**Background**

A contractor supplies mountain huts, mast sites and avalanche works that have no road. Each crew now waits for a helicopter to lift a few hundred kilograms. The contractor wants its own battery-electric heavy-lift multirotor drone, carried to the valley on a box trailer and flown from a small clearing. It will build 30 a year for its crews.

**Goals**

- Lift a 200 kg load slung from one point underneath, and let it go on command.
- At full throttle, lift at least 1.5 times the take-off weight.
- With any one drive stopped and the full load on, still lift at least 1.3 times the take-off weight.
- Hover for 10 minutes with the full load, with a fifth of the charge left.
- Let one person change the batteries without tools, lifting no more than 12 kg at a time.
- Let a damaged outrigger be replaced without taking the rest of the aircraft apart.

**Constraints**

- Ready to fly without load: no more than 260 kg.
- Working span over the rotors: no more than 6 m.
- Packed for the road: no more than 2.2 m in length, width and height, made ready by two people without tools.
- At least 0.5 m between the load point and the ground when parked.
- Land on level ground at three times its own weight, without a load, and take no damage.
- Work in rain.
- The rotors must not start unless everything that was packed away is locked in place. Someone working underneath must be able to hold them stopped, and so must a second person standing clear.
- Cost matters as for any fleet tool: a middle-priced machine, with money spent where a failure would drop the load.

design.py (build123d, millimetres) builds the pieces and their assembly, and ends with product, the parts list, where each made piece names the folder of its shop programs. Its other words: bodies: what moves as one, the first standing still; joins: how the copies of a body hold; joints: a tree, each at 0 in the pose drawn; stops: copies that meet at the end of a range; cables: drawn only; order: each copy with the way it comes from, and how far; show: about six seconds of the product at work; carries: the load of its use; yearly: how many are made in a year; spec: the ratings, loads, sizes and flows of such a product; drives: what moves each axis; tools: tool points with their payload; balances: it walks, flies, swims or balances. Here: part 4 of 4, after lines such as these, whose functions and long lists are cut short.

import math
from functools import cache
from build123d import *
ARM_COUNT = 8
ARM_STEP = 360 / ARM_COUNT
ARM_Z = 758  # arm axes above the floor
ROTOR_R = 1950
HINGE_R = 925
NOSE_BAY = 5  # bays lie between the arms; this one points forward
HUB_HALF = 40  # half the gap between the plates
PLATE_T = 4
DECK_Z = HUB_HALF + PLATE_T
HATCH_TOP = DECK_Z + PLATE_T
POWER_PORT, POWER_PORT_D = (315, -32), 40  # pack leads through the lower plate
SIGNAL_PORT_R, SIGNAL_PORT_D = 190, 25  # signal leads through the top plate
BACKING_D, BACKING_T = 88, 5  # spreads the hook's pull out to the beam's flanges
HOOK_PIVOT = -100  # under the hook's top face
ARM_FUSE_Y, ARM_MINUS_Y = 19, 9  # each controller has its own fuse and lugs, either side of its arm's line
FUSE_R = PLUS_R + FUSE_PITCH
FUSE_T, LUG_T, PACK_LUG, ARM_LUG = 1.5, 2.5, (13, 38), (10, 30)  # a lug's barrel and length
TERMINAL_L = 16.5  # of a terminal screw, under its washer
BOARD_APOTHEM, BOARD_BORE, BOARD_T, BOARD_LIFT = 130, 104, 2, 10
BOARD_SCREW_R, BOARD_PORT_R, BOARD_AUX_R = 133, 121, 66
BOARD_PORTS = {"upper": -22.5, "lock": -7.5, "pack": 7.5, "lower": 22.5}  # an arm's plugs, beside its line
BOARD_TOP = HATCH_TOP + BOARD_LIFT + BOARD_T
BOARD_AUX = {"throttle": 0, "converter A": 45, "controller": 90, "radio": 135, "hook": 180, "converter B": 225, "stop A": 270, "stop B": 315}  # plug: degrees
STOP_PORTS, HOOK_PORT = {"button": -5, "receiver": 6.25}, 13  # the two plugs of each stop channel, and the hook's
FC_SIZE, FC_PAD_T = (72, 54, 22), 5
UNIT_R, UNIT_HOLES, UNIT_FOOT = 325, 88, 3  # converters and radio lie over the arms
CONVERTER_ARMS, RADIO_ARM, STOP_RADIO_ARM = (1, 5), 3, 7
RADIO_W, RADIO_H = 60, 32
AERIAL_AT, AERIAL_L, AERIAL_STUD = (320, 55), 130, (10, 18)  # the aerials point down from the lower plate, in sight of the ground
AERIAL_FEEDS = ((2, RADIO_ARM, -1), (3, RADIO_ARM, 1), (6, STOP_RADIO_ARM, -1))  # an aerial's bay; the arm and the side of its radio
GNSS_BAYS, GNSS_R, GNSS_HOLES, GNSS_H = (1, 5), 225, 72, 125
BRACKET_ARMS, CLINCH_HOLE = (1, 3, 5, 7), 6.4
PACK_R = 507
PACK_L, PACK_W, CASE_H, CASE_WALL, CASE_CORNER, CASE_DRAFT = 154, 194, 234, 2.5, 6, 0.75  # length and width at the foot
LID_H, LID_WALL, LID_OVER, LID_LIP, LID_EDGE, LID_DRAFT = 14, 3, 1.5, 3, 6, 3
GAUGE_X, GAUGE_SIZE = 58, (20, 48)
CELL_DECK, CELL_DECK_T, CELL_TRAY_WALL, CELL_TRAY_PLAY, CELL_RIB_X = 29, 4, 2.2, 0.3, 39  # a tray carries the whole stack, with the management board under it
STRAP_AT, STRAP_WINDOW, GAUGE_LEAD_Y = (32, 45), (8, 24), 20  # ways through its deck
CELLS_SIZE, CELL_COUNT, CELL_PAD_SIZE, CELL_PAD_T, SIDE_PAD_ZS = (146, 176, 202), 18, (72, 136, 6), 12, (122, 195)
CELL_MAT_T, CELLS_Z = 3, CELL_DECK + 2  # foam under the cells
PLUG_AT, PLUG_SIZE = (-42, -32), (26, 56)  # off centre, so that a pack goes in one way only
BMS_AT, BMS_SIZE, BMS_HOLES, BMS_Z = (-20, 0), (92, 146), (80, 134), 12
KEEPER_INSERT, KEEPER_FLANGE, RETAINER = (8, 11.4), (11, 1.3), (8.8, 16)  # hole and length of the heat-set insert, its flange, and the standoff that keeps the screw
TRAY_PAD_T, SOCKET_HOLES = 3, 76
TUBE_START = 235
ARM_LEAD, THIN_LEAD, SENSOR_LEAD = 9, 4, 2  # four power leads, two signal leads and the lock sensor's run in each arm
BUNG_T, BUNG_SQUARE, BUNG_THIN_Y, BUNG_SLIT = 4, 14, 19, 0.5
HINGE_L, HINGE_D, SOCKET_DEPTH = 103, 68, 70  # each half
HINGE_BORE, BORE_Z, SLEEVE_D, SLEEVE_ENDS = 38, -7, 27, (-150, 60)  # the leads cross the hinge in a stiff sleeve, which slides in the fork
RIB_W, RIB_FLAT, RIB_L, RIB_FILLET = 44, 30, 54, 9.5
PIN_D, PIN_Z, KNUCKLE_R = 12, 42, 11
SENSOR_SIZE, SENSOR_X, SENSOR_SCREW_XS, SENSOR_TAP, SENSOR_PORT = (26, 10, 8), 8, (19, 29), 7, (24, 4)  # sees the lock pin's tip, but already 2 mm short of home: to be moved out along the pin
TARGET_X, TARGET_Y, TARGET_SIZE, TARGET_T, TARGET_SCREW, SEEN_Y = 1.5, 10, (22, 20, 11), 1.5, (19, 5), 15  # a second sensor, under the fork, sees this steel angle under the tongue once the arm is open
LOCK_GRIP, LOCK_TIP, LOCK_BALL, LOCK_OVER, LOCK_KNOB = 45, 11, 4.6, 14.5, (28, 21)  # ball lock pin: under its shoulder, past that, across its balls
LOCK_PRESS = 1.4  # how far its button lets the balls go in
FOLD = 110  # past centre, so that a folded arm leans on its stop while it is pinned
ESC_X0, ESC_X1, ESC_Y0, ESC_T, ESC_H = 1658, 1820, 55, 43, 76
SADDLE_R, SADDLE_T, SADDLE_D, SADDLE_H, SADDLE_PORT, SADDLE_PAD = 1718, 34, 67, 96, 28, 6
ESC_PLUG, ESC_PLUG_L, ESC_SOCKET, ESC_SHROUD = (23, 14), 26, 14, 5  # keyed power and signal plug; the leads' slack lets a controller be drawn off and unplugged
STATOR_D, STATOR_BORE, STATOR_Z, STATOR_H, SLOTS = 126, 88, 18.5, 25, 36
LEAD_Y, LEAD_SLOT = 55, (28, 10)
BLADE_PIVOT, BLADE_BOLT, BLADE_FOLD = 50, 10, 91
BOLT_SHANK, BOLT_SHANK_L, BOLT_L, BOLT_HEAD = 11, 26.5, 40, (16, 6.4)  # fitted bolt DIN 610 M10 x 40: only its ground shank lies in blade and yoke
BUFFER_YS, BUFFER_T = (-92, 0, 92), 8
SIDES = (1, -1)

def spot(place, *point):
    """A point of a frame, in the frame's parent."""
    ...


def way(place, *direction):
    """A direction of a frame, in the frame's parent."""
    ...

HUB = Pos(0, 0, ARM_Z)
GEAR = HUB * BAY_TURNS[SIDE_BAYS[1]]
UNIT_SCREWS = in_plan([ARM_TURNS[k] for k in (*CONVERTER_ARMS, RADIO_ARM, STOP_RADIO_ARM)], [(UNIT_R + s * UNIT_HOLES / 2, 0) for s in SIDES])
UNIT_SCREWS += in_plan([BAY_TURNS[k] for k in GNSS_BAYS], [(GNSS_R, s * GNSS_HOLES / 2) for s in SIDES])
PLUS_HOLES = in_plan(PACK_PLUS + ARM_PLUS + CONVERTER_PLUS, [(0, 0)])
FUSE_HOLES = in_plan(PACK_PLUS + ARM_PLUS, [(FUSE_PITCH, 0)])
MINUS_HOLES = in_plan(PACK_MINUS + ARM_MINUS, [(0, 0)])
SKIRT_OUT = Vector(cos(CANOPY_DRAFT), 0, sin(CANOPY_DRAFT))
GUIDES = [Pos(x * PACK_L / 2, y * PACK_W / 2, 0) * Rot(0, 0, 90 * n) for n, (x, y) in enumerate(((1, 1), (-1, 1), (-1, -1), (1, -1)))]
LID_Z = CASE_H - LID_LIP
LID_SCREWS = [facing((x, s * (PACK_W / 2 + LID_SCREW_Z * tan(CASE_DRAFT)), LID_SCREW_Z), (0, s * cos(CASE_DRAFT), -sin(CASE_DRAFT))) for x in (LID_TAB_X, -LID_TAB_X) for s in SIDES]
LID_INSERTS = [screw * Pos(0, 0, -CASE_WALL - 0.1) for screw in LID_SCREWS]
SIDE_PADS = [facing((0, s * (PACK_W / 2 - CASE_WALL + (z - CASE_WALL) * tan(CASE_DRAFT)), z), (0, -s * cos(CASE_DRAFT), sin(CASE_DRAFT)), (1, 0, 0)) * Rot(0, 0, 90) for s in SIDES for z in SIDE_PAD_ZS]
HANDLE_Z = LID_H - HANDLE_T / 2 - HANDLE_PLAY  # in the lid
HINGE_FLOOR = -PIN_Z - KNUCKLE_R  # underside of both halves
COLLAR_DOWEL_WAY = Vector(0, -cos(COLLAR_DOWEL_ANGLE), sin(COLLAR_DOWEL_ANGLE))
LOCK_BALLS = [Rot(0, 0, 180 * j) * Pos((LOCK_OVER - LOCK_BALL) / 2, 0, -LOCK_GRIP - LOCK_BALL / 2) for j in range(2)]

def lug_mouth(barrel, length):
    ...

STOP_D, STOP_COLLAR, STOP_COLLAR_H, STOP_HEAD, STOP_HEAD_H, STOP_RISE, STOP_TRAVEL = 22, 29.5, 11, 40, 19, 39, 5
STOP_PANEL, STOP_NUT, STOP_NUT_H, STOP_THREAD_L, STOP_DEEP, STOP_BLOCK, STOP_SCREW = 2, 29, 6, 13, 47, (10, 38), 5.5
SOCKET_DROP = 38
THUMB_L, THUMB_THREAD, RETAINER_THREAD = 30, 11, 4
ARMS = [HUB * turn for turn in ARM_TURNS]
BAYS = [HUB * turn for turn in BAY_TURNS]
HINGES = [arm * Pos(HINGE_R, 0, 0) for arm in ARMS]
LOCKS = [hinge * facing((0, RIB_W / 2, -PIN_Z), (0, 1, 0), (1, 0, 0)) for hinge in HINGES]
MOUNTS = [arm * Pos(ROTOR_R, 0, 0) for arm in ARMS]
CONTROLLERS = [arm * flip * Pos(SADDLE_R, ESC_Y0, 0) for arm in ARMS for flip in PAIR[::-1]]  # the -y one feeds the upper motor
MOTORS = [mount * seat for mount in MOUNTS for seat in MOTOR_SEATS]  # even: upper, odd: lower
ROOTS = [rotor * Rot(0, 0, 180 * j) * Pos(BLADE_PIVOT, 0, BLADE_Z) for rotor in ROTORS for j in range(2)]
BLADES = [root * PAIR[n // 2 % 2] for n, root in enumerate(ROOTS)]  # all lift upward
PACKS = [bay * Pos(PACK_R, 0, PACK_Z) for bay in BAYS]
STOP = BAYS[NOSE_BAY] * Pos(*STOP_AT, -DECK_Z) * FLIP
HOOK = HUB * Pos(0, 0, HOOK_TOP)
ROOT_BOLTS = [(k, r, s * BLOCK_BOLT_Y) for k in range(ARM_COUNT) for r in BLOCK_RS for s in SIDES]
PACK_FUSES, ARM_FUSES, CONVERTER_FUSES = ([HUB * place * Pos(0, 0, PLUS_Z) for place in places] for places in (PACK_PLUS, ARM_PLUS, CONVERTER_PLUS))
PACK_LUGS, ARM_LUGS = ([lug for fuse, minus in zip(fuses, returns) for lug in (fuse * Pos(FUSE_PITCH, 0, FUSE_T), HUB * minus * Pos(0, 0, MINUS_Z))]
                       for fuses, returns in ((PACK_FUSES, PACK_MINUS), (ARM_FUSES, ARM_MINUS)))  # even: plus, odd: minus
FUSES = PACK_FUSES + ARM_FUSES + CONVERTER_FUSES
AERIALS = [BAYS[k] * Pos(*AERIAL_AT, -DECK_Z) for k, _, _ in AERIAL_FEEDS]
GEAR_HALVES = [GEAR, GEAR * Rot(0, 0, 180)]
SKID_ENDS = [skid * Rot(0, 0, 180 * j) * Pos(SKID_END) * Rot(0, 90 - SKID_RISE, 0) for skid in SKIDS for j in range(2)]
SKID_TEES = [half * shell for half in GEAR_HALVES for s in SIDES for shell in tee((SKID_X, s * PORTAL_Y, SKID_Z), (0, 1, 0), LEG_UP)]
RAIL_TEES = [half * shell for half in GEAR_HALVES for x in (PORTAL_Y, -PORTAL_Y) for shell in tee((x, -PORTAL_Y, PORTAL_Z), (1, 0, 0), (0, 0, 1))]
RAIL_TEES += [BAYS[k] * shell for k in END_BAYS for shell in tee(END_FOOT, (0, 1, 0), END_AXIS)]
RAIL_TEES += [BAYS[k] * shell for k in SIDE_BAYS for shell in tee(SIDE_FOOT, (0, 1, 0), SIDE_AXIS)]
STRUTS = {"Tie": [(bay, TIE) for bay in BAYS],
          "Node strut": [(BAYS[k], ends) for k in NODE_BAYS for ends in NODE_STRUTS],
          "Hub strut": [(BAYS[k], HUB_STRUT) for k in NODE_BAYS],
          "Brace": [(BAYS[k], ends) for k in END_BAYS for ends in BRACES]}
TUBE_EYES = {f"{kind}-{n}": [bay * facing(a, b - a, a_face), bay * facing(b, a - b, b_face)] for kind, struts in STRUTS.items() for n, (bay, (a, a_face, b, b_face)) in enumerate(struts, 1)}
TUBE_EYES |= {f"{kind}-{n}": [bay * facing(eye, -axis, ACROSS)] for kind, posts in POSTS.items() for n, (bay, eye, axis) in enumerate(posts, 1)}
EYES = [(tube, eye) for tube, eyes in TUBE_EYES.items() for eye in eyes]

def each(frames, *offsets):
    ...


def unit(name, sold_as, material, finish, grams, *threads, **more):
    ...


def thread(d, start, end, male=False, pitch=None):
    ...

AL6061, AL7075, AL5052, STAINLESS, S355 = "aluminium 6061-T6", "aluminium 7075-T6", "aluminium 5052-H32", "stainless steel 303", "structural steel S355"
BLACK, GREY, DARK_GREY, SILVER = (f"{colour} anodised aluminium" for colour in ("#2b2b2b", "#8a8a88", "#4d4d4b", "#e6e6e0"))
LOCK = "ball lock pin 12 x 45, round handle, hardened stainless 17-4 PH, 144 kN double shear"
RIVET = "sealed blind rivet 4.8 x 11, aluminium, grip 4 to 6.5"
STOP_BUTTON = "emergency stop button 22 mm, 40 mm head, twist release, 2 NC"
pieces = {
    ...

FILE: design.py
    **unit("Terminal screw", "socket screw M6 x 18 with captive conical washer, DIN 6900", "steel", "zinc steel", 7.5, thread(6, (0, 0, 0), (0, 0, -TERMINAL_L), male=True)),
    **unit("Power grommet", "rubber grommet for a 40 mm hole, 4 mm panel", "rubber", "black rubber", 6, flexible=True),
    **unit("Signal grommet", "rubber grommet for a 25 mm hole, 4 mm panel", "rubber", "black rubber", 3, flexible=True),
    **unit("Cable bush", "nylon cable bush 28 x 26, 30 long", "PA6", "black plastic", 3),
    **unit("Stop button body", STOP_BUTTON, "pa6", "black plastic", 14, thread(STOP_D, (0, 0, -STOP_THREAD_L), (0, 0, -0.5), male=True, pitch=1.5)), **unit("Stop button head", STOP_BUTTON, "pa6", "red plastic", 14),
    **unit("Stop button nut", STOP_BUTTON, "pa6", "grey plastic", 4, thread(STOP_D, (0, 0, -STOP_PANEL - STOP_NUT_H), (0, 0, -STOP_PANEL), pitch=1.5)), **unit("Stop button contacts", STOP_BUTTON, "pa6", "grey plastic", 28),
    **unit("Board standoff", "male-female hexagon standoff M3 x 10 + 6, 5.5 across flats, brass", "brass", "brass", 2, thread(3, (0, 0, -0.75), (0, 0, -6), male=True), thread(3, (0, 0, BOARD_LIFT), (0, 0, BOARD_LIFT - 6))),
    **unit("Flight controller", "flight controller 12 V 5 W, 18 outputs, two CAN buses, three analogue inputs, triple IMU, barometer", "aluminium", DARK_GREY, 110),
    **unit("Converter", "DC-DC converter 36 to 90 V in, 12 V 10 A out, fused, ORing output for redundant pairs, potted", "aluminium", BLACK, 240),
    **unit("Radio", "2.4 GHz control and data radio 12 V 8 W, two CAN ports, two aerial sockets, with fan", "aluminium", BLACK, 140),
    **unit("Stop receiver", "868 MHz remote stop receiver 12 V 1 W, two separate channels, each with a latching contact", "aluminium", BLACK, 120),
    **unit("Aerial", "screw-mount dipole aerial 868 MHz and 2.4 GHz, 130 long, stud M10, with lead", "ABS", "black plastic", 25, thread(AERIAL_STUD[0], (0, 0, 0), (0, 0, AERIAL_STUD[1]), male=True)),
    **unit("Lock sensor", "inductive proximity sensor 26 x 10 x 8, 12 V, PNP, range 3 mm, IP67, with lead", "PBT-GF30", "black plastic", 12),
    **unit("Satellite receiver", "RTK satellite receiver with compass on a mast, 5 V 1 W", "ABS", "black plastic", 80),
    **unit("Canopy gasket", "self-adhesive EPDM foam tape 5 x 5", "foam", "black foam", 10, flexible=True),
    **unit("Pack socket", "blind-mate battery connector 400 A, 100 V, anti-spark, with signal pins, frame side", "PA6-GF30", "#e0a020 plastic", 85, *[thread(4, (0, s * SOCKET_HOLES / 2, 0), (0, s * SOCKET_HOLES / 2, -8)) for s in SIDES]),
    **unit("Pack board", "battery management board 18S 400 A, short-circuit protection, overload warning, pre-charge, thermistors, CAN, with receptacle", "FR4", "green plastic", 320),
    **unit("Cell stack", "lithium pouch cell stack 18S 66.6 V 31 Ah, 10 C, 15 C for 30 s", "lithium cells", "aluminium", 8900),
    **unit("Charge gauge", "charge gauge with button and LEDs, 3.3 V", "PC", "white plastic", 10),
    **unit("Thumb screw", "captive knurled thumb screw M6 x 30, waisted, with locking patch, head 24", STAINLESS, "stainless steel", 26, thread(6, (0, 0, THUMB_THREAD - THUMB_L), (0, 0, -THUMB_L), male=True)),
    **unit("Handle pin", "solid hinge pin for plastics 2.5 x 24, one end knurled to 2.7", STAINLESS, "stainless steel", 0.9),
    **unit("Screw retainer", "self-clinching standoff M6 x 16, counterbored, for an 8.8 hole", "steel", "zinc steel", 4, thread(6, (0, 0, -RETAINER[1]), (0, 0, RETAINER_THREAD - RETAINER[1]))),
    **unit("Pack insert", "flanged knurled brass heat-set insert M6 x 12.7, for an 8.0 hole", "brass", "brass", 3, thread(6, (0, 0, 0), (0, 0, KEEPER_INSERT[1] + KEEPER_FLANGE[1]))),
    **unit("Lock pin", LOCK, "stainless steel", "stainless steel", 76), **unit("Lock ball", LOCK, "stainless steel", "stainless steel", 0.4),
    **unit("Fork rivet", RIVET, "aluminium", BLACK, 1.2, set=True), **unit("Tongue rivet", RIVET, "aluminium", BLACK, 1.2, set=True),
    **unit("Pivot bush", "flanged composite bush 12 x 14 x 7, flange 20", "bronze", "bronze", 3),
    **unit("Pivot circlip", "shaft circlip DIN 471 12 x 1, groove 11.5 x 1.1", "spring steel", "blackened spring steel", 0.5),
    **unit("Shaft circlip", "shaft circlip DIN 471 17 x 1, groove 16.2 x 1.1", "spring steel", "blackened spring steel", 0.8),
    **unit("Blade bolt", "hexagon fitted bolt DIN 610 M10 x 40, class 10.9, ground shank 11", "steel", "blackened steel", 39, thread(BLADE_BOLT, (0, 0, -BOLT_SHANK_L), (0, 0, -BOLT_L), male=True)),
    **unit("Skid plug", "ribbed tube end plug for round tube 35 x 1 to 2.5", "LDPE", "black plastic", 6),
}


def named(piece, k=0, per=1):
    """The copies of a piece in the k-th arm, bay, motor or pack."""
    return [f"{piece}-{k * per + n + 1}" for n in range(per)]


def one(piece, k=0):
    return f"{piece}-{k + 1}"


def blade_name(n, half=""):
    """The blade on the n-th root."""
    return one(("Upper blade", "Lower blade")[n // 2 % 2] + half, n // 4 * 2 + n % 2)


def rotor_name(m):
    return f"{('upper', 'lower')[m % 2]} rotor {m // 2 + 1}"


# ---------------------------------------------------------------- what moves
LOCK_OUT = LOCK_GRIP + LOCK_TIP + 1  # the pull that takes a lock pin right out
bodies, joints, stops, drives = {"frame": ["Lower plate-1"]}, [], [], []
for k, hinge in enumerate(HINGES):
    arm, lock, fold = (f"{name} {k + 1}" for name in ("outer arm", "lock", "fold"))
    bodies[arm] = [copy for piece, per in (("Hinge tongue", 1), ("Pivot bush", 2), ("Outer tube", 1), ("Controller saddle", 1), ("Cable bush", 2), ("Speed controller", 2), ("Arm lamp", 2), ("Controller bridge", 2),
                                           ("Bridge screw", 4), ("Motor mount", 1), ("Pinch screw", 2), ("Locating screw", 1), ("End cap", 1), ("Motor base", 2), ("Motor screw", 8), ("Stator", 2),
                                           ("Bearing outer ring", 4), ("Tongue rivet", 2), ("Controller plug", 2), ("Hinge target", 1), ("Target screw", 2)) for copy in named(piece, k, per)]
    bodies[lock], balls = named("Lock pin", k), {f"lock ball {2 * k + j + 1}": LOCK_PRESS for j in range(2)}
    for ball, copy, seat in zip(balls, named("Lock ball", k, 2), each([LOCKS[k]], *LOCK_BALLS)):
        bodies[ball] = [copy]
        joints.append({"name": ball, "type": "slide", "on": lock, "moves": ball, "at": seat.position, "axis": way(seat, -1, 0, 0), "range": [0, LOCK_PRESS], "holds_by": [copy, one("Lock pin", k)]})
    joints += [{"name": lock, "type": "slide", "on": "frame", "moves": lock, "at": spot(hinge, 0, 0, -PIN_Z), "axis": way(hinge, 0, 1, 0), "range": [0, LOCK_OUT], "after": balls, "comes_out": True,
                "holds_by": [one("Lock ball", 2 * k), one("Hinge fork", k)]},
               {"name": fold, "type": "hinge", "on": "frame", "moves": arm, "at": spot(hinge, 0, 0, PIN_Z), "axis": way(hinge, 0, -1, 0), "range": [0, FOLD], "after": balls | {lock: LOCK_OUT},
                "holds_by": [one("Lock pin", k), one("Hinge tongue", k)]}]
    stops.append({"joint": lock, "at": 0, "between": [one("Lock pin", k), one("Hinge fork", k)]})
    stops += [{"joint": fold, "at": end, "between": [one("Hinge tongue", k), one(stop, k)]} for end, stop in ((0, "Hinge stop screw"), (FOLD, "Hinge fork"))]
for m, motor in enumerate(MOTORS):
    rotor = rotor_name(m)
    bodies[rotor] = [copy for piece, per in (("Bell cap", 1), ("Magnet ring", 1), ("Motor shaft", 1), ("Shaft circlip", 1), ("Bearing inner ring", 2), ("Bearing spacer", 1), ("Propeller yoke", 1), ("Clamp plate", 1),
                                             ("Hub screw", 4), ("Blade washer", 4), ("Blade bolt", 2), ("Blade nut", 2)) for copy in named(piece, m, per)]
    joints.append({"name": rotor, "type": "hinge", "on": f"outer arm {m // 2 + 1}", "moves": rotor, "at": spot(motor, 0, 0, STATOR_Z), "axis": way(motor, 0, 0, 1)})
    drives.append({"joint": rotor, "by": [one("Stator", m), one("Magnet ring", m)], "rated": 24, "peak": 37, "speed": 2300 * 6, "brake": False})
for n, root in enumerate(ROOTS):
    name = f"blade {n + 1}"
    bodies[name] = [blade_name(n), blade_name(n, " face"), one("Blade bush", n)]
    joints.append({"name": name, "type": "hinge", "on": rotor_name(n // 2), "moves": name, "at": root.position, "axis": way(root, 0, 0, 1), "range": [-BLADE_FOLD, BLADE_FOLD],
                   "holds_by": [one("Blade washer", 2 * n + 1 - n // 2 % 2), blade_name(n)]})
for k, pack in enumerate(PACKS):
    name = f"handle {k + 1}"
    bodies[name] = named("Pack handle", k)
    joints.append({"name": name, "type": "hinge", "on": "frame", "moves": name, "at": spot(pack, 0, 0, LID_Z + HANDLE_Z), "axis": way(pack, 0, 1, 0), "range": [0, 92], "holds_by": "hand"})
bodies |= {"hook jaw": ["Hook jaw-1"], "stop button": ["Stop button head-1"]}
joints += [{"name": "hook", "type": "hinge", "on": "frame", "moves": "hook jaw", "at": spot(HOOK, 0, 0, HOOK_PIVOT), "axis": [0, 1, 0], "range": [0, 80]},
           {"name": "stop", "type": "slide", "on": "frame", "moves": "stop button", "at": spot(STOP, 0, 0, STOP_RISE), "axis": way(STOP, 0, 0, -1), "range": [0, STOP_TRAVEL], "holds_by": ["Stop button head-1", "Stop button body-1"]}]
drives.append({"joint": "hook", "by": ["Hook case-1", "Hook jaw-1"], "rated": 50, "peak": 70, "speed": 28, "brake": True})  # no brake, but a worm that holds without power

# ---------------------------------------------------------------- what holds
joins = [["Controller pad-1", "Hatch-1", "glue"], ["Flight controller-1", "Controller pad-1", "glue"], ["Canopy gasket-1", "Top plate-1", "glue"]]
for k in range(ARM_COUNT):
    joins += [[one(a, k), one(b, k), how] for a, b, how in (
        ("Root block", "Inner tube", "glue"), ("Cable bung", "Inner tube", "glue"), ("Root dowel", "Root block", "press"), ("Collar", "Inner tube", "glue"), ("Collar dowel", "Collar", "press"),
        ("Vent ring", "Inner tube", "glue"), ("Hinge fork", "Inner tube", "glue"), ("Hinge tongue", "Outer tube", "glue"), ("Controller saddle", "Outer tube", "glue"),
        ("End cap", "Outer tube", "glue"), ("Motor mount", "Outer tube", "clamp"), ("Pivot circlip", "Pivot pin", "snap"), ("Tray pad", "Tray", "glue"), ("Pack insert", "Pack case", "press"),
        ("Charge gauge", "Pack lid", "glue"), ("Cell mat", "Cell tray", "glue"), ("Cell stack", "Cell mat", "glue"), ("Screw retainer", "Tray", "press"))]
    joins += [[guide, one("Tray", k), "glue"] for guide in named("Pack guide", k, len(GUIDES))]
    top_pad, *side_pads = named("Cell pad", k, 1 + len(SIDE_PADS))
    joins += [[top_pad, one("Pack lid", k), "glue"], *[[pad, one("Cell stack", k), "glue"] for pad in side_pads]]
    joins += [[pin, one("Pack lid", k), "press"] for pin in named("Handle pin", k, 2)]  # solid, and set in neutral silicone: they close the walls between the handle's groove and the cells
    joins += [[insert, one("Pack lid", k), "press"] for insert in named("Lid insert", k, len(LID_INSERTS))]  # these and the pack's insert are melted in
    joins += [[one("Power grommet", k), "Lower plate-1", "snap"], [one("Signal grommet", k), "Top plate-1", "snap"]]
    joins += [[rivet, one(tube, k), "stake"] for piece, tube in (("Fork rivet", "Inner tube"), ("Tongue rivet", "Outer tube")) for rivet in named(piece, k, 2)]  # set by their mandrels
    joins += [[bush, one("Hinge tongue", k), "press"] for bush in named("Pivot bush", k, 2)]
for m in range(len(MOTORS)):
    joins += [[one(a, m), one(b, m), how] for a, b, how in (("Stator", "Motor base", "glue"), ("Magnet ring", "Bell cap", "glue"), ("Motor shaft", "Bell cap", "press"),
                                                            ("Shaft circlip", "Motor shaft", "snap"), ("Arm lamp", "Speed controller", "glue"))]
    joins.append([one("Cable bush", m), one("Controller saddle", m // 2), "glue"])
    joins += [[ring, one(seat, m), "press"] for piece, seat in (("Bearing outer ring", "Motor base"), ("Bearing inner ring", "Motor shaft")) for ring in named(piece, m, 2)]  # outer rings with retaining compound, for the warm base
joins += [[part, blade_name(n), "glue"] for n in range(len(ROOTS)) for part in (blade_name(n, " face"), one("Blade bush", n))]
joins += [[one("Terminal insert", n), plate, "glue"] for n, plate in enumerate(["Bus carrier-1"] * len(PLUS_HOLES + FUSE_HOLES) + ["Bus riser-1"] * len(MINUS_HOLES))]
joins += [[one("Canopy nut", n), one("Canopy bracket", n), "press"] for n in range(len(BRACKET_ARMS))]
joins += [[one("Strut eye", n), tube, "glue"] for n, (tube, _) in enumerate(EYES)]
joins += [[buffer, one("Tie", NOSE_BAY), "glue"] for buffer in named("Tray buffer", 0, len(BUFFER_YS))]
joins += [[one("Brace ring", n), one("End post", n), "glue"] for n in range(2)]
LEG_CROSS = (1, 0, 0, 1)  # the cross tube that each leg and knee brace meets
for n, cross in enumerate(LEG_CROSS):  # TIG welds, which keep the tubes' 355 MPa, against 210 at full throttle
    joins += [[one("Leg", n), one("Cross tube", cross), "weld"], [one("Knee brace", n), one("Cross tube", cross), "weld"], [one("Knee brace", n), one("Leg", n), "weld"],
              [one("Side rail", n // 2), one("Leg", n), "weld"], [one("Skid plug", n), one("Skid", n // 2), "press"]]
    joins += [[shell, one("Leg", n), "clamp"] for shell in named("Skid tee", n, 2)]
TEE_BRANCHES = ("Node head-4", "Node head-3", "Node head-2", "Node head-1", "End post-1", "End post-2", "Side post-1", "Side post-2")
joins += [[shell, branch, "clamp"] for n, branch in enumerate(TEE_BRANCHES) for shell in named("Rail tee", n, 2)]

# ---------------------------------------------------------------- order of assembly
X, Y, Z = Vector(1, 0, 0), Vector(0, 1, 0), Vector(0, 0, 1)


def put(names, frame=None, direction=Z, travel=0):
    """One step: the copies come from that direction of the frame."""
    step = {"put": [names] if isinstance(names, str) else names}
    return step | {"from": way(frame, *direction), "travel": travel} if frame else step


def every(piece, count, direction=Z, travel=150):
    return put(named(piece, 0, count), HUB, direction, travel)


def group(name, steps, frame, direction, travel):
    return [{"group": name, "steps": steps}, put(f"@{name}", frame, direction, travel)]


def arm_steps(k):
    arm = ARMS[k]
    rivets = lambda piece: [put(one(piece, 2 * k + j), arm, Y * s, 30) for j, s in enumerate(SIDES)]
    outer = [put(one("Outer tube", k)), put(one("Hinge tongue", k), arm, -X, 90), put(one("Hinge target", k), arm, -Z, 30), put(named("Target screw", k, 2), arm, -Z, 30), *rivets("Tongue rivet"), *[put(one("Pivot bush", 2 * k + j), arm, Y * s, 40) for j, s in enumerate(SIDES)],
             put(one("Controller saddle", k), arm, X, 300), put(one("Motor mount", k), arm, X, 90), put(one("Locating screw", k), arm, Y, 40), put(named("Pinch screw", k, 2), arm, Z, 110),
             put(one("End cap", k), arm, X, 30)]
    for m in (2 * k, 2 * k + 1):
        outer += [put(names, CONTROLLERS[m], Y, 80) for names in (one("Cable bush", m), [one("Speed controller", m), one("Controller plug", m)], one("Arm lamp", m), one("Controller bridge", m),
                                                                 named("Bridge screw", m, 2))]
    steps = [put(one("Inner tube", k)), put(one("Collar", k), arm, -X, 440), put(one("Collar dowel", k), arm, COLLAR_DOWEL_WAY, 20),
             put(one("Root block", k), arm, -X, 190), put(one("Root dowel", k), arm, Z, 30), put(one("Cable bung", k), arm, -X, 20),
             put(one("Vent ring", k), arm, Y, 50), put(one("Hinge fork", k), arm, X, 90), *rivets("Fork rivet"), put(one("Hinge stop screw", k), arm, X, 40),
             *group(f"outer arm {k + 1}", outer, arm, X, 40), put(one("Pivot pin", k), arm, Y, 90), put(one("Pivot circlip", k), arm, -Y, 40),
             put(one("Lock pin", k), arm, Y, 90), *[put(ball, arm, X * s, 10) for ball, s in zip(named("Lock ball", k, 2), SIDES)],  # the balls come in the pin and spring out behind the cheek
             put(one("Lanyard screw", k), arm, Y, 30), put(one("Lock sensor", 2 * k), arm, -Y, 30), put(named("Sensor screw", 2 * k, 2), arm, -Y, 30),
             put(one("Lock sensor", 2 * k + 1), arm, -Z, 30), put(named("Sensor screw", 2 * k + 1, 2), arm, -Z, 30)]
    return group(f"arm {k + 1}", steps, arm, Z, 200)


def motor_steps(m):
    motor = MOTORS[m]
    bell = [put(one("Bell cap", m)), put(one("Motor shaft", m), motor, Z, 80), put(one("Magnet ring", m), motor, -Z, 60)]  # the shaft is pressed in over two guide studs, which line up its holes
    lower, upper = ([one("Bearing outer ring", 2 * m + j), one("Bearing inner ring", 2 * m + j)] for j in range(2))
    drive = [put(one("Motor base", m)), put(lower, motor, -Z, 30), put(one("Bearing spacer", m), motor, Z, 50), put(upper, motor, Z, 30),
             put(one("Stator", m), motor, Z, 50), *group(f"bell {m + 1}", bell, motor, Z, 60), put(one("Shaft circlip", m), motor, -Z, 20)]
    return [*group(f"motor {m + 1}", drive, motor, Z, 30), put(named("Motor screw", m, 4), motor, Z, 100)]


def blade_steps(n):
    return group(f"blade {n + 1}", [put(blade_name(n)), put(blade_name(n, " face"), BLADES[n], -Z, 50), put(one("Blade bush", n), ROOTS[n], Z, 30)], ROOTS[n], Z, 40)


def propeller_steps(m):
    motor, washers = MOTORS[m], named("Blade washer", m, 4)
    steps = [put(one("Propeller yoke", m)), put(washers[::2], motor, Z, 40), *blade_steps(2 * m), *blade_steps(2 * m + 1), put(washers[1::2], motor, Z, 40), put(one("Clamp plate", m), motor, Z, 40),
             put(named("Blade bolt", m, 2), motor, -Z, 60), put(named("Blade nut", m, 2), motor, Z, 30)]
    return [*group(f"propeller {m + 1}", steps, motor, Z, 40), put(named("Hub screw", m, 4), motor, Z, 60)]  # its blades are a matched pair, and it is balanced to ISO 21940 G 6.3 before it goes on


def eye_numbers(tube):
    return [n for n, (name, _) in enumerate(EYES) if name == tube]


def bonded(tube):
    """A tube, whatever is threaded on it, and its eyes; the slow epoxy sets only after the last eye is screwed down."""
    eye = TUBE_EYES[tube][0]
    rings = named("Tray buffer", 0, len(BUFFER_YS)) if tube == one("Tie", NOSE_BAY) else [tube.replace("End post", "Brace ring")] if "End post" in tube else []
    return [put(tube), *[put(ring, eye, -Z, 350) for ring in rings[::-1]], *[put(one("Strut eye", n), EYES[n][1], -Z, 50) for n in eye_numbers(tube)]]


def eye_screws(tube):
    return [put(one("Eye screw", n), EYES[n][1], X, 30) for n in eye_numbers(tube)]


def strut_steps(kind):
    steps = []
    for n, (bay, (_, a_face, _, b_face)) in enumerate(STRUTS[kind]):
        tube = one(kind, n)
        built, placed = group(tube.lower(), bonded(tube), bay, *((X, 300) if kind == "Node strut" else (a_face + b_face, 30)))
        if kind == "Brace":  # up from outside, then sideways onto its seats
            placed = put(placed["put"]) | {"path": [way(bay, *(a_face + b_face)) * 20, way(bay, 1, 0, -1) * 400]}
        steps += [built, placed, *eye_screws(tube)]
    return steps


def tee_steps(piece, bolt, n, first_screw):
    shells = {"Skid tee": SKID_TEES, "Rail tee": RAIL_TEES}[piece]
    return [put(one(piece, j), shells[j], Z, 40) for j in (2 * n, 2 * n + 1)] + [put([one(bolt, j), one("Tee screw", first_screw + j)], shells[j], Z, 60) for j in (2 * n, 2 * n + 1)]


def gear_steps():
    def portal(cross):
        steps = [put(one("Cross tube", cross))]
        for n in (n for n, meets in enumerate(LEG_CROSS) if meets == cross):
            steps += [put(one("Knee brace", n), GEAR, -Z, 60), put(one("Leg", n), GEAR_HALVES[n // 2], X, 60)]
        return steps

    steps = [*portal(0), put(named("Side rail", 0, 2), GEAR, Y, 60), *group("rear portal", portal(1), GEAR, Y, 60)]
    for n, half in enumerate(GEAR_HALVES):
        skid = [put(one("Skid", n)), *[put(one("Skid plug", j), SKID_ENDS[j], Z, 30) for j in (2 * n, 2 * n + 1)]]
        steps += [*group(f"skid {n + 1}", skid, half, -Z, 60), *tee_steps("Skid tee", "Skid bolt", 2 * n, 0), *tee_steps("Skid tee", "Skid bolt", 2 * n + 1, 0)]
    for n, branch in enumerate(TEE_BRANCHES):
        steps += group(branch.lower(), bonded(branch), HUB, Z, 60) if branch in TUBE_EYES else [put(branch, HUB, Z, 60)]
        steps += tee_steps("Rail tee", "Rail bolt", n, len(SKID_TEES))
    return [*group("gear", steps, HUB, -Z, 150), *[step for branch in TEE_BRANCHES[4:] for step in eye_screws(branch)]]


def bracket_steps(n):
    return group(f"bracket {n + 1}", [put(one("Canopy bracket", n)), put(one("Canopy nut", n), ARMS[BRACKET_ARMS[n]], -SKIRT_OUT, 20)], HUB, Z, 150)


def tray_steps(k):
    steps = [put(one("Tray", k)), put(one("Screw retainer", k), HUB, Z, 130), put(one("Pack socket", k), HUB, -Z, 40),
             *[put(names, HUB, Z, 120) for names in (named("Socket screw", k, 2), one("Tray pad", k), named("Pack guide", k, len(GUIDES)))]]
    return [*group(f"tray {k + 1}", steps, BAYS[k], Z, 260), put(named("Tray screw", k, 4), BAYS[k], X, 200)]


def pack_steps(k):
    sideways_in = lambda piece: [put(name, PACKS[k] * screw, Z, 20) for name, screw in zip(named(piece, k, len(LID_SCREWS)), LID_SCREWS)]
    top_pad, *side_pads = named("Cell pad", k, 1 + len(SIDE_PADS))
    lid = [put(one("Pack lid", k)), *sideways_in("Lid insert"), put(one("Pack handle", k), HUB, Z, 20), *[put(pin, PACKS[k], Y * s, 40) for pin, s in zip(named("Handle pin", k, 2), SIDES)],
           put([one("Charge gauge", k), top_pad], HUB, -Z, 30)]
    cells = [put(one("Cell tray", k)), *[put(names, HUB, -Z, 40) for names in (one("Pack board", k), named("Pack screw", k, 4))], *[put(one(piece, k), HUB, Z, 40) for piece in ("Cell mat", "Cell stack")],
             *[put(pad, PACKS[k] * seat, -Z, 30) for pad, seat in zip(side_pads, SIDE_PADS)]]
    steps = [put(one("Pack case", k)), put(one("Pack insert", k), HUB, Z, 260), *group(f"cells {k + 1}", cells, HUB, Z, 260), *group(f"lid {k + 1}", lid, HUB, Z, 30), *sideways_in("Lid screw")]
    return [*group(f"pack {k + 1}", steps, HUB, Z, 260), put(one("Thumb screw", k)) | {"path": [-Z * (THUMB_L + 2), way(BAYS[k], *X) * 300]}]


def for_each(steps, count):
    return [step for k in range(count) for step in steps(k)]


post_screws, terminal_screws = named("Post screw", 0, 4 * ARM_COUNT), named("Terminal screw", 0, len(FUSES + ARM_LUGS + PACK_LUGS))
arm_lugs, arm_screws, pack_screws = named("Arm lug", 0, len(ARM_LUGS)), terminal_screws[len(FUSES) : -len(PACK_LUGS)], terminal_screws[-len(PACK_LUGS) :]
order = [
    put("Lower plate-1"), every("Strut foot", 8, -Z), every("Foot screw", 16), every("Power grommet", 8), every("Aerial", len(AERIALS), -Z), every("Aerial nut", len(AERIALS)),
    put(["Stop button body-1", "Stop button head-1"], HUB, -Z, 60), every("Stop button nut", 1), every("Stop button contacts", 1),
    every("Bus carrier", 1), every("Bus riser", 1), every("Carrier screw", 4, -Z), every("Terminal insert", len(terminal_screws)), every("Plus ring", 1), every("Minus ring", 1),
    every("Fuse pad", len(FUSE_HOLES)), every("Fuse", len(PACK_FUSES)), every("Arm fuse", len(ARM_FUSES)), every("Converter fuse", 2), put(terminal_screws[: len(FUSES)], HUB, Z, 150),
    every("Spacer post", 16), put([screw for n, screw in enumerate(post_screws) if n % 4 > 1], HUB, -Z, 60), every("Side panel", 8),
    *for_each(arm_steps, ARM_COUNT), put(arm_lugs, HUB, Z, 150), put(arm_screws, HUB, Z, 150),
    every("Top plate", 1), put([screw for n, screw in enumerate(post_screws) if n % 4 < 2], HUB, Z, 60), *for_each(bracket_steps, len(BRACKET_ARMS)),
    every("Root bolt", len(ROOT_BOLTS), Z, 200),
    *group("hook", [put("Hook beam-1"), put(["Hook case-1", "Hook jaw-1"], HUB, -Z, 80), every("Hook backing plate", 1), every("Hook screw", 4)], HUB, -Z, 80), every("Root nut", len(ROOT_BOLTS), -Z),
    *for_each(tray_steps, ARM_COUNT), *[put(one("Cable lug", 2 * k)) | {"path": [Z * 30, way(bay, *-X) * 40, Z * 100]} for k, bay in enumerate(BAYS)],  # the packs' leads, through the hatch
    put(named("Cable lug", 0, len(PACK_LUGS))[1::2], HUB, Z, 150), put(pack_screws, HUB, Z, 150),
    every("Signal grommet", 8), every("Hatch", 1), every("Hatch screw", 8), every("Board standoff", 8), every("Hub board", 1), every("Board screw", 8), every("Controller pad", 1), every("Flight controller", 1),
    every("Converter", 2), every("Radio", 1), every("Stop receiver", 1), every("Satellite receiver", 2), every("Deck screw", len(UNIT_SCREWS)), every("Canopy gasket", 1), every("Canopy", 1, Z, 200),
    *[put(one("Canopy screw", n), ARMS[k], SKIRT_OUT, 30) for n, k in enumerate(BRACKET_ARMS)],
    *gear_steps(), *strut_steps("Hub strut"), *strut_steps("Node strut"), *strut_steps("Brace"), *strut_steps("Tie"),
    *for_each(motor_steps, len(MOTORS)), *for_each(propeller_steps, len(MOTORS)), *for_each(pack_steps, ARM_COUNT),
]

# Drive rail, 54 to 75.6 V, 1050 A in a hover with the full load, 2800 A for seconds, which is 350 A a pack, or 400 A with one pack out:
#   cells (465 A) > management board > socket > 35 mm2 pair > fuse, all 400 A > copper rings (104 mm2, fed all round). A board opens on a short circuit only, and reports an overload.
#   A flat lead beside the minus strap brings it every cell's tap and the stack's thermistors.
#   From the rings a 200 A fuse and a 16 mm2 pair of its own feed each speed controller (65 A in a hover, 175 A peak), and three 10 mm2 phase leads run from there to its stator.
#   A short in an arm clears that one fuse, long before its lead or a pack's fuse is harmed.
# Avionics rail, 12 V, 7 A: a pair from the rings, through a 5 A fuse, to each of two 10 A converters, whose ORing outputs the hub board joins.
#   The board feeds the flight controller and, by a fuse each, the radio with its fan, the lock sensors, both stop channels and the hook's motor (5 A). The flight controller feeds both satellite receivers (5 V).
# Signals: a five-core lead (ground, CAN high, CAN low, throttle, run) from the board to each speed controller, and a three-core one (CAN, ground) to each pack.
#   Each controller follows its own PWM throttle line, and falls back on CAN (500 kbit/s), which also brings its readings. Each of the two buses has one rotor of every arm, four of each hand, and the radio.
#   Each controller feeds its lamp. The rotors have no brake or encoder. The two lock sensors of a hinge are in series on one lead, and the rotors do not start until all eight pairs see pin and target.
# Stop: two run channels, each through its own fuse, a contact of the stop button and a contact of the stop receiver. Either channel keeps a controller's gate drivers on, through diodes and a resistor
#   at its plug, so one open contact stops nothing and one shorted lead stops one rotor. The flight controller reads both channels, and can break neither.
#   On the ground it gives no throttle while either is open, and it refuses the next start after a press that opened only one.
#   The stop receiver has its own transmitter, which stops or frees the rotors from outside their discs; a lost link changes nothing. The button guards whoever then works under the hub.
# Hook: it is fed only while a run channel is live and the flight controller arms it, and it then opens on a command of a second line. The flight controller's outputs and analogue inputs work at 3.3 V.
RED, BLACK_LEAD, SIGNAL, PHASE = "red rubber", "black rubber", "grey rubber", "#9a9a98 rubber"
PACK_LEAD, PHASE_LEAD = 12, 7
BALANCE_OFF = 2.6  # the balance lead lies so far outside the minus strap
PLUG_TOP, LOOP_Z = BOARD_TOP + 7, BOARD_TOP + 32
WAVE, WAVE_STEP, WAVES = 13, 62, 8  # the leads lie in waves either side of the sleeve, which pay out 100 mm as the arm folds


def run(frame, *points, body="frame"):
    """Points of a cable, each as (place, heading) in the frame."""
    return [[body, spot(frame, *at), way(frame, *heading)] for at, heading in points]


def cable(d, finish, *runs):
    return {"d": d, "finish": finish, "through": [point for part in runs for point in part]}


def along_arm(k, hole, y, z):
    """Through this hole of the bung, then through both tubes and the sleeve at this place in the bundle."""
    start, end = (HINGE_R + x for x in SLEEVE_ENDS)
    inner = [((start - (n + 0.9) * WAVE_STEP, y, z + WAVE * (-1) ** n), X) for n in reversed(range(WAVES))]
    outer = [((end + (n + 0.9) * WAVE_STEP, y, z + WAVE * (-1) ** n), X) for n in range(WAVES)]
    return (run(ARMS[k], ((TUBE_START - 2, *hole), X), ((TUBE_START + BUNG_T, *hole), X), *inner) + over_hinge(k, y, z)
            + run(ARMS[k], *outer, ((SADDLE_R - 150, y, z), X), body=f"outer arm {k + 1}"))


def over_hinge(k, y, z):
    inner, outer = ([((x, y, BORE_Z + z), X) for x in xs] for xs in ((SLEEVE_ENDS[0], -2), (2, SLEEVE_ENDS[1])))
    return run(HINGES[k], *inner) + run(HINGES[k], *outer, body=f"outer arm {k + 1}")


def into_controller(k, side, x, y, z, radius):
    """Out through the saddle's spar into a controller's plug."""
    turn = [((x - radius, y, z), X), ((x, y + side * radius, z), Y * side), ((x, side * (ESC_Y0 + ESC_SOCKET - ESC_PLUG_L), z), Y * side)]
    return run(ARMS[k], *turn, body=f"outer arm {k + 1}")


def down_from(plug, k, x, y):
    """From a plug of the hub board, over and down through the grommet of an arm; x and y from the grommet's middle."""
    x += SIGNAL_PORT_R
    return run(ARMS[k], ((*plug, PLUG_TOP), Z), (((plug[0] + x) / 2, (plug[1] + y) / 2, LOOP_Z), X), ((x, y, DECK_Z + 12), -Z), ((x, y, HUB_HALF - 6), -Z))


def under_tray(k, x, y, z):
    """From a pack's socket, under the hub's rim and up through the grommet; x and y from the grommet's middle."""
    face, y = PACK_R + PLUG_AT[0] - PLUG_SIZE[0] / 2 - 3, POWER_PORT[1] + y
    return run(BAYS[k], ((face, y, z), -X), ((POWER_PORT[0] + x + 55, y, z), -X), ((POWER_PORT[0] + x, y, -HUB_HALF - PLATE_T / 2), (-0.6, 0, 0.8)))


def backward(points):
    return [[body, at, -heading] for body, at, heading in points[::-1]]


def arm_cables(k):
    half, leads = ARM_LEAD / 2 + 0.2, []
    for j, (s, rotor) in enumerate(zip(SIDES, ("lower", "upper"))):
        for finish, lug, up in zip((RED, BLACK_LEAD), ARM_LUGS[4 * k + 2 * j :], (-1, 1)):
            hole, z = (s * BUNG_SQUARE / 2, up * BUNG_SQUARE / 2), up * half
            leads.append(cable(ARM_LEAD, finish, run(lug, (lug_mouth(*ARM_LUG), X)), along_arm(k, hole, s * half, z), into_controller(k, s, SADDLE_R + 2, s * half, z, 30)))
        y = s * (ARM_LEAD + 0.5)
        leads.append(cable(THIN_LEAD, SIGNAL, down_from((BOARD_PORT_R, BOARD_PORTS[rotor]), k, 0, s * 6), along_arm(k, (s * BUNG_THIN_Y, 0), y, 0), into_controller(k, s, SADDLE_R - 4.5, y, 0, 18)))
    return leads


def hinge_cables(k):
    """The sleeve of spiral wrap, the lock sensors' leads, and the lock pin's lanyard."""
    x, y, anchor = -SENSOR_PORT[0], -(RIB_W + SENSOR_SIZE[2]) / 2, -SENSOR_SCREW_XS[-1]
    inside = run(ARMS[k], ((TUBE_START - 2, 0, BUNG_THIN_Y), X), ((TUBE_START + BUNG_T, 0, BUNG_THIN_Y), X), ((TUBE_START + 60, -18, 0), X))
    to_sensor = run(HINGES[k], ((x - 20, -14, 0), X), ((x - 6, -14, 0), X), ((x, -20, 0), -Y), ((x, -HINGE_D / 2, 0), -Y), ((x, -HINGE_D / 2 - 7, -8), -Z), ((x, y, SENSOR_SIZE[1] / 2 - PIN_Z), (0, 0.5, -1)))
    under = HINGE_FLOOR - SENSOR_SIZE[2] / 2
    to_second = run(HINGES[k], ((x, y, -SENSOR_SIZE[1] / 2 - PIN_Z), -Z), ((x, -18, under), Y), ((x, SEEN_Y - SENSOR_SIZE[1] / 2, under), Y))
    lanyard = run(LOCKS[k], ((anchor, 3, 1), Y), ((anchor / 2, 60, 12), X)) + run(LOCKS[k], ((0, LOCK_KNOB[0] / 2, 8), -Y), body=f"lock {k + 1}")
    return [cable(SLEEVE_D, "black plastic", over_hinge(k, 0, 0)), cable(SENSOR_LEAD, BLACK_LEAD, down_from((BOARD_PORT_R, BOARD_PORTS["lock"]), k, 0, 0), inside, to_sensor),
            cable(SENSOR_LEAD, BLACK_LEAD, to_second), cable(1.2, "stainless steel", lanyard)]


def phase_leads(m):
    side, body, leads = -SIDES[m % 2], f"outer arm {m // 2 + 1}", []
    for n in (-1, 0, 1):
        x, z = n * (PHASE_LEAD + 1.5), -side * (14 - n * (PHASE_LEAD + 1.5))
        start = run(ARMS[m // 2], ((ESC_X1, side * (ESC_Y0 + 9), z), X), ((ROTOR_R - 60, side * LEAD_Y, z), X), body=body)
        leads.append(cable(PHASE_LEAD, PHASE, start, run(MOTORS[m], ((x, -LEAD_Y, -10), Z), ((x, -LEAD_Y, STATOR_Z - 4), Z), body=body)))
    return leads


def pack_cables(k):
    bay, pack, low = BAYS[k], PACKS[k], -DECK_Z - SOCKET_DROP + 12
    board_x, board_z, cells_x, lid_z = BMS_AT[0] + BMS_SIZE[0] / 2 - 4, BMS_Z + 7, CELLS_SIZE[0] / 2, LID_Z + LID_H - LID_WALL - 3
    plus, minus = (run(lug, (lug_mouth(*PACK_LUG), -X)) for lug in PACK_LUGS[2 * k : 2 * k + 2])
    fuse_z, ring_z = (end[0][1].Z - ARM_Z for end in (plus, minus))
    slack = ((GAUGE_X - 8, -GAUGE_SIZE[1] / 2 - 3, lid_z), -Y), ((GAUGE_X - 8, -65, lid_z), -Y), ((cells_x, -65, lid_z), Y), ((cells_x + 1, GAUGE_LEAD_Y - 10, lid_z), Y)  # lets the lid lie beside the case
    return [cable(PACK_LEAD, RED, under_tray(k, 0, 6.5, low), run(bay, ((255, -14, fuse_z), (-1, 0.35, 0))), plus),
            cable(PACK_LEAD, BLACK_LEAD, under_tray(k, 0, -6.5, low), run(bay, ((235, -24, ring_z), (-1, 0.35, 0)), ((FUSE_R, 0, ring_z), -X)), minus),
            cable(THIN_LEAD, SIGNAL, down_from((BOARD_PORT_R, BOARD_PORTS["pack"]), k, -5, 0), run(bay, ((200, -48, 20), (1, 0.3, 0)), ((255, -34, 20), X), ((305, POWER_PORT[1], -5), (0.6, 0, -0.8))),
                  backward(under_tray(k, 12, 0, low + 12))),
            *[cable(3, finish, run(pack, ((STRAP_AT[0], s * STRAP_AT[1], CELLS_Z), -Z), ((board_x, s * STRAP_AT[1], board_z), -X))) for s, finish in zip(SIDES, (RED, BLACK_LEAD))],  # cell straps, 20 wide
            cable(1, SIGNAL, run(pack, ((STRAP_AT[0] + BALANCE_OFF, -STRAP_AT[1], CELLS_Z), -Z), ((board_x, -STRAP_AT[1], board_z - BALANCE_OFF), -X))),  # flat balance lead
            cable(1, SIGNAL, run(pack, *slack, *[((x, GAUGE_LEAD_Y, z), heading) for x, z, heading in (
                (cells_x + 2.5, CASE_H - 6, -Z), (cells_x + 1, CELL_DECK, -Z), (cells_x - 9, board_z, -X), (board_x, board_z, -X))]))]  # flat lead to the gauge

def hub_cables():
    aux, unit_x, unit_z, leads = (BOARD_AUX_R, 0), UNIT_R - (UNIT_HOLES - 14) / 2, DECK_Z + 14, []
    for k in (*CONVERTER_ARMS, RADIO_ARM):
        leads.append(cable(5, BLACK_LEAD, run(ARMS[k], ((*aux, PLUG_TOP), Z), ((BOARD_PORT_R, 0, LOOP_Z + 14), X), ((SIGNAL_PORT_R, 0, LOOP_Z + 8), (1, 0, -0.3)), ((unit_x, 0, unit_z), X))))
    for k, fuse in zip(CONVERTER_ARMS, CONVERTER_FUSES):
        ends = run(fuse, (lug_mouth(*PACK_LUG), -X)), run(ARM_LUGS[4 * k + 1], ((30, -ARM_MINUS_Y, 10), -X), ((4, -5, LUG_T / 2), (-1, 0.5, -0.3)))  # the minus lead has a ring terminal
        for s, finish, end in zip(SIDES, (RED, BLACK_LEAD), ends):
            leads.append(cable(3, finish, run(ARMS[k], ((unit_x, s * 20, unit_z), -X), ((SIGNAL_PORT_R + 25, s * 6, DECK_Z + 20), -X), ((SIGNAL_PORT_R + 5, s * 2, DECK_Z), -Z),
                                              ((SIGNAL_PORT_R - 15, s * 2, 20), (-1, 0, -0.7))), end))
    socket_y, socket_z = FC_SIZE[1] / 2 - 3, HATCH_TOP + FC_PAD_T + 10
    for x, plug in ((0, "controller"), (18, "throttle")):
        leads.append(cable(5, SIGNAL, run(HUB, ((x, -socket_y, socket_z), -Y), ((x, -socket_y - 20, socket_z + 20), Z), ((x, -socket_y, socket_z + 40), Y)),
                           run(HUB * Rot(0, 0, BOARD_AUX[plug]), ((BOARD_AUX_R - 25, 0, socket_z + 40), X), ((*aux, PLUG_TOP), -Z))))
    for k, s in zip(GNSS_BAYS, SIDES):
        leads.append(cable(3, SIGNAL, run(BAYS[k], ((GNSS_R - 8, 0, DECK_Z + 16), -X), ((BOARD_SCREW_R, 0, LOOP_Z - 8), -X), ((BOARD_AUX_R, 0, LOOP_Z - 12), (-1, 0, -0.4))),
                           run(HUB, ((s * 18, s * socket_y, socket_z), -Y * s))))
    hook_arm, *stop_arms = (ARMS[round(BOARD_AUX[name] / ARM_STEP)] for name in ("hook", "stop A", "stop B"))
    rise = lambda y: (((BOARD_AUX_R, y, PLUG_TOP), Z), ((BOARD_PORT_R, y, LOOP_Z + 14), X))
    dive = lambda y: (((SIGNAL_PORT_R + 5, y, DECK_Z + 16), -Z), ((SIGNAL_PORT_R + 5, y, HUB_HALF - 2), -Z))
    leads.append(cable(5, BLACK_LEAD, run(hook_arm, *rise(HOOK_PORT), *dive(0), ((SIGNAL_PORT_R - 15, 0, 22), -X), ((40, 0, 28), -X), ((0, 0, -10), -Z), ((0, 0, BACKING_T + 2 - DECK_Z), -Z))))
    for arm, s in zip(stop_arms, (-1, 1)):  # each channel has a pair to the button and a lead to the receiver
        leads.append(cable(3, RED, run(arm, *rise(STOP_PORTS["button"])), run(stop_arms[0], *dive(2 * s), ((SIGNAL_PORT_R + 12, -22, 24 - 2 * s), (0.4, -1, 0))),
                           run(BAYS[NOSE_BAY], ((270, 18, 24 - 2 * s), X)),
                           run(STOP, ((s * STOP_BLOCK[0] / 2 - 5, 40, 8 - STOP_DEEP), (0.5, -1, 0)), ((s * STOP_BLOCK[0] / 2, STOP_BLOCK[1] / 2 - 4, 8 - STOP_DEEP), -Y))))
        leads.append(cable(3, RED, run(arm, *rise(STOP_PORTS["receiver"])), run(ARMS[STOP_RADIO_ARM], ((unit_x - 40, 20 * s, unit_z + 15), (1, 0, -0.6)), ((unit_x, 15 * s, unit_z), X))))
    for aerial, (_, k, s) in zip(AERIALS, AERIAL_FEEDS):  # coaxial leads, down through the top plate's windows
        leads.append(cable(3, BLACK_LEAD, run(ARMS[k], ((UNIT_R - 15, s * RADIO_W / 2, unit_z + 4), Y * s)), run(aerial, ((0, 0, 2 * DECK_Z + 2), -Z), ((0, 0, AERIAL_STUD[1]), -Z))))
    return leads


cables = [*for_each(arm_cables, ARM_COUNT), *for_each(hinge_cables, ARM_COUNT), *for_each(phase_leads, len(MOTORS)), *for_each(pack_cables, ARM_COUNT), *hub_cables()]


# ---------------------------------------------------------------- at work: the rotors run, the hook lets go, and the aircraft is folded for the road
def spin(turns):
    return {rotor_name(m): 360 * turns for m in range(len(MOTORS))}


fold_blades = {f"blade {n + 1}": SIDES[n // 2 % 2] * SIDES[n % 2] * (BLADE_FOLD - 3) for n in range(len(ROOTS))}
draw_locks, fold_arms = ({f"{name} {k + 1}": end for k in range(ARM_COUNT)} for name, end in (("lock", LOCK_OUT), ("fold", FOLD)))
press_locks = {f"lock ball {n + 1}": LOCK_PRESS for n in range(2 * ARM_COUNT)}
show = [{"move": spin(2) | {"hook": 25}, "seconds": 1, "steady": True}, {"move": spin(6) | {"hook": 80}, "seconds": 2, "steady": True},
        {"move": fold_blades | press_locks | {"hook": 55}, "seconds": 0.9}, {"move": draw_locks, "seconds": 0.4}, {"move": fold_arms | {"hook": 0}, "seconds": 2}]

PAYLOAD, PAIR_THRUST = 200, 900  # kg; newtons of one coaxial pair at full throttle
product = {
    "name": "Heavy-lift cargo drone, sixteen rotors",
    "yearly": 30,
    "pieces": pieces, "bodies": bodies, "joins": joins, "joints": joints, "stops": stops, "drives": drives, "order": order, "cables": cables,
    "tools": [{"on": "Hook jaw-1", "at": spot(HOOK, 0, 0, HOOK_PIVOT), "payload_kg": PAYLOAD}],  # the load ring lies in the throat under this pivot, and pulls through it
    "carries": [{"on": ["Hook jaw-1"], "newtons": 10 * PAYLOAD}],
    "balances": True,
    "show": show,
    "spec": {"grams": 205000,
             "volts": 66.6, "loads": [{"on": "Motor mount-1", "newtons": PAIR_THRUST, "way": [0, 0, 1], "at": MOUNTS[0].position}]},
}
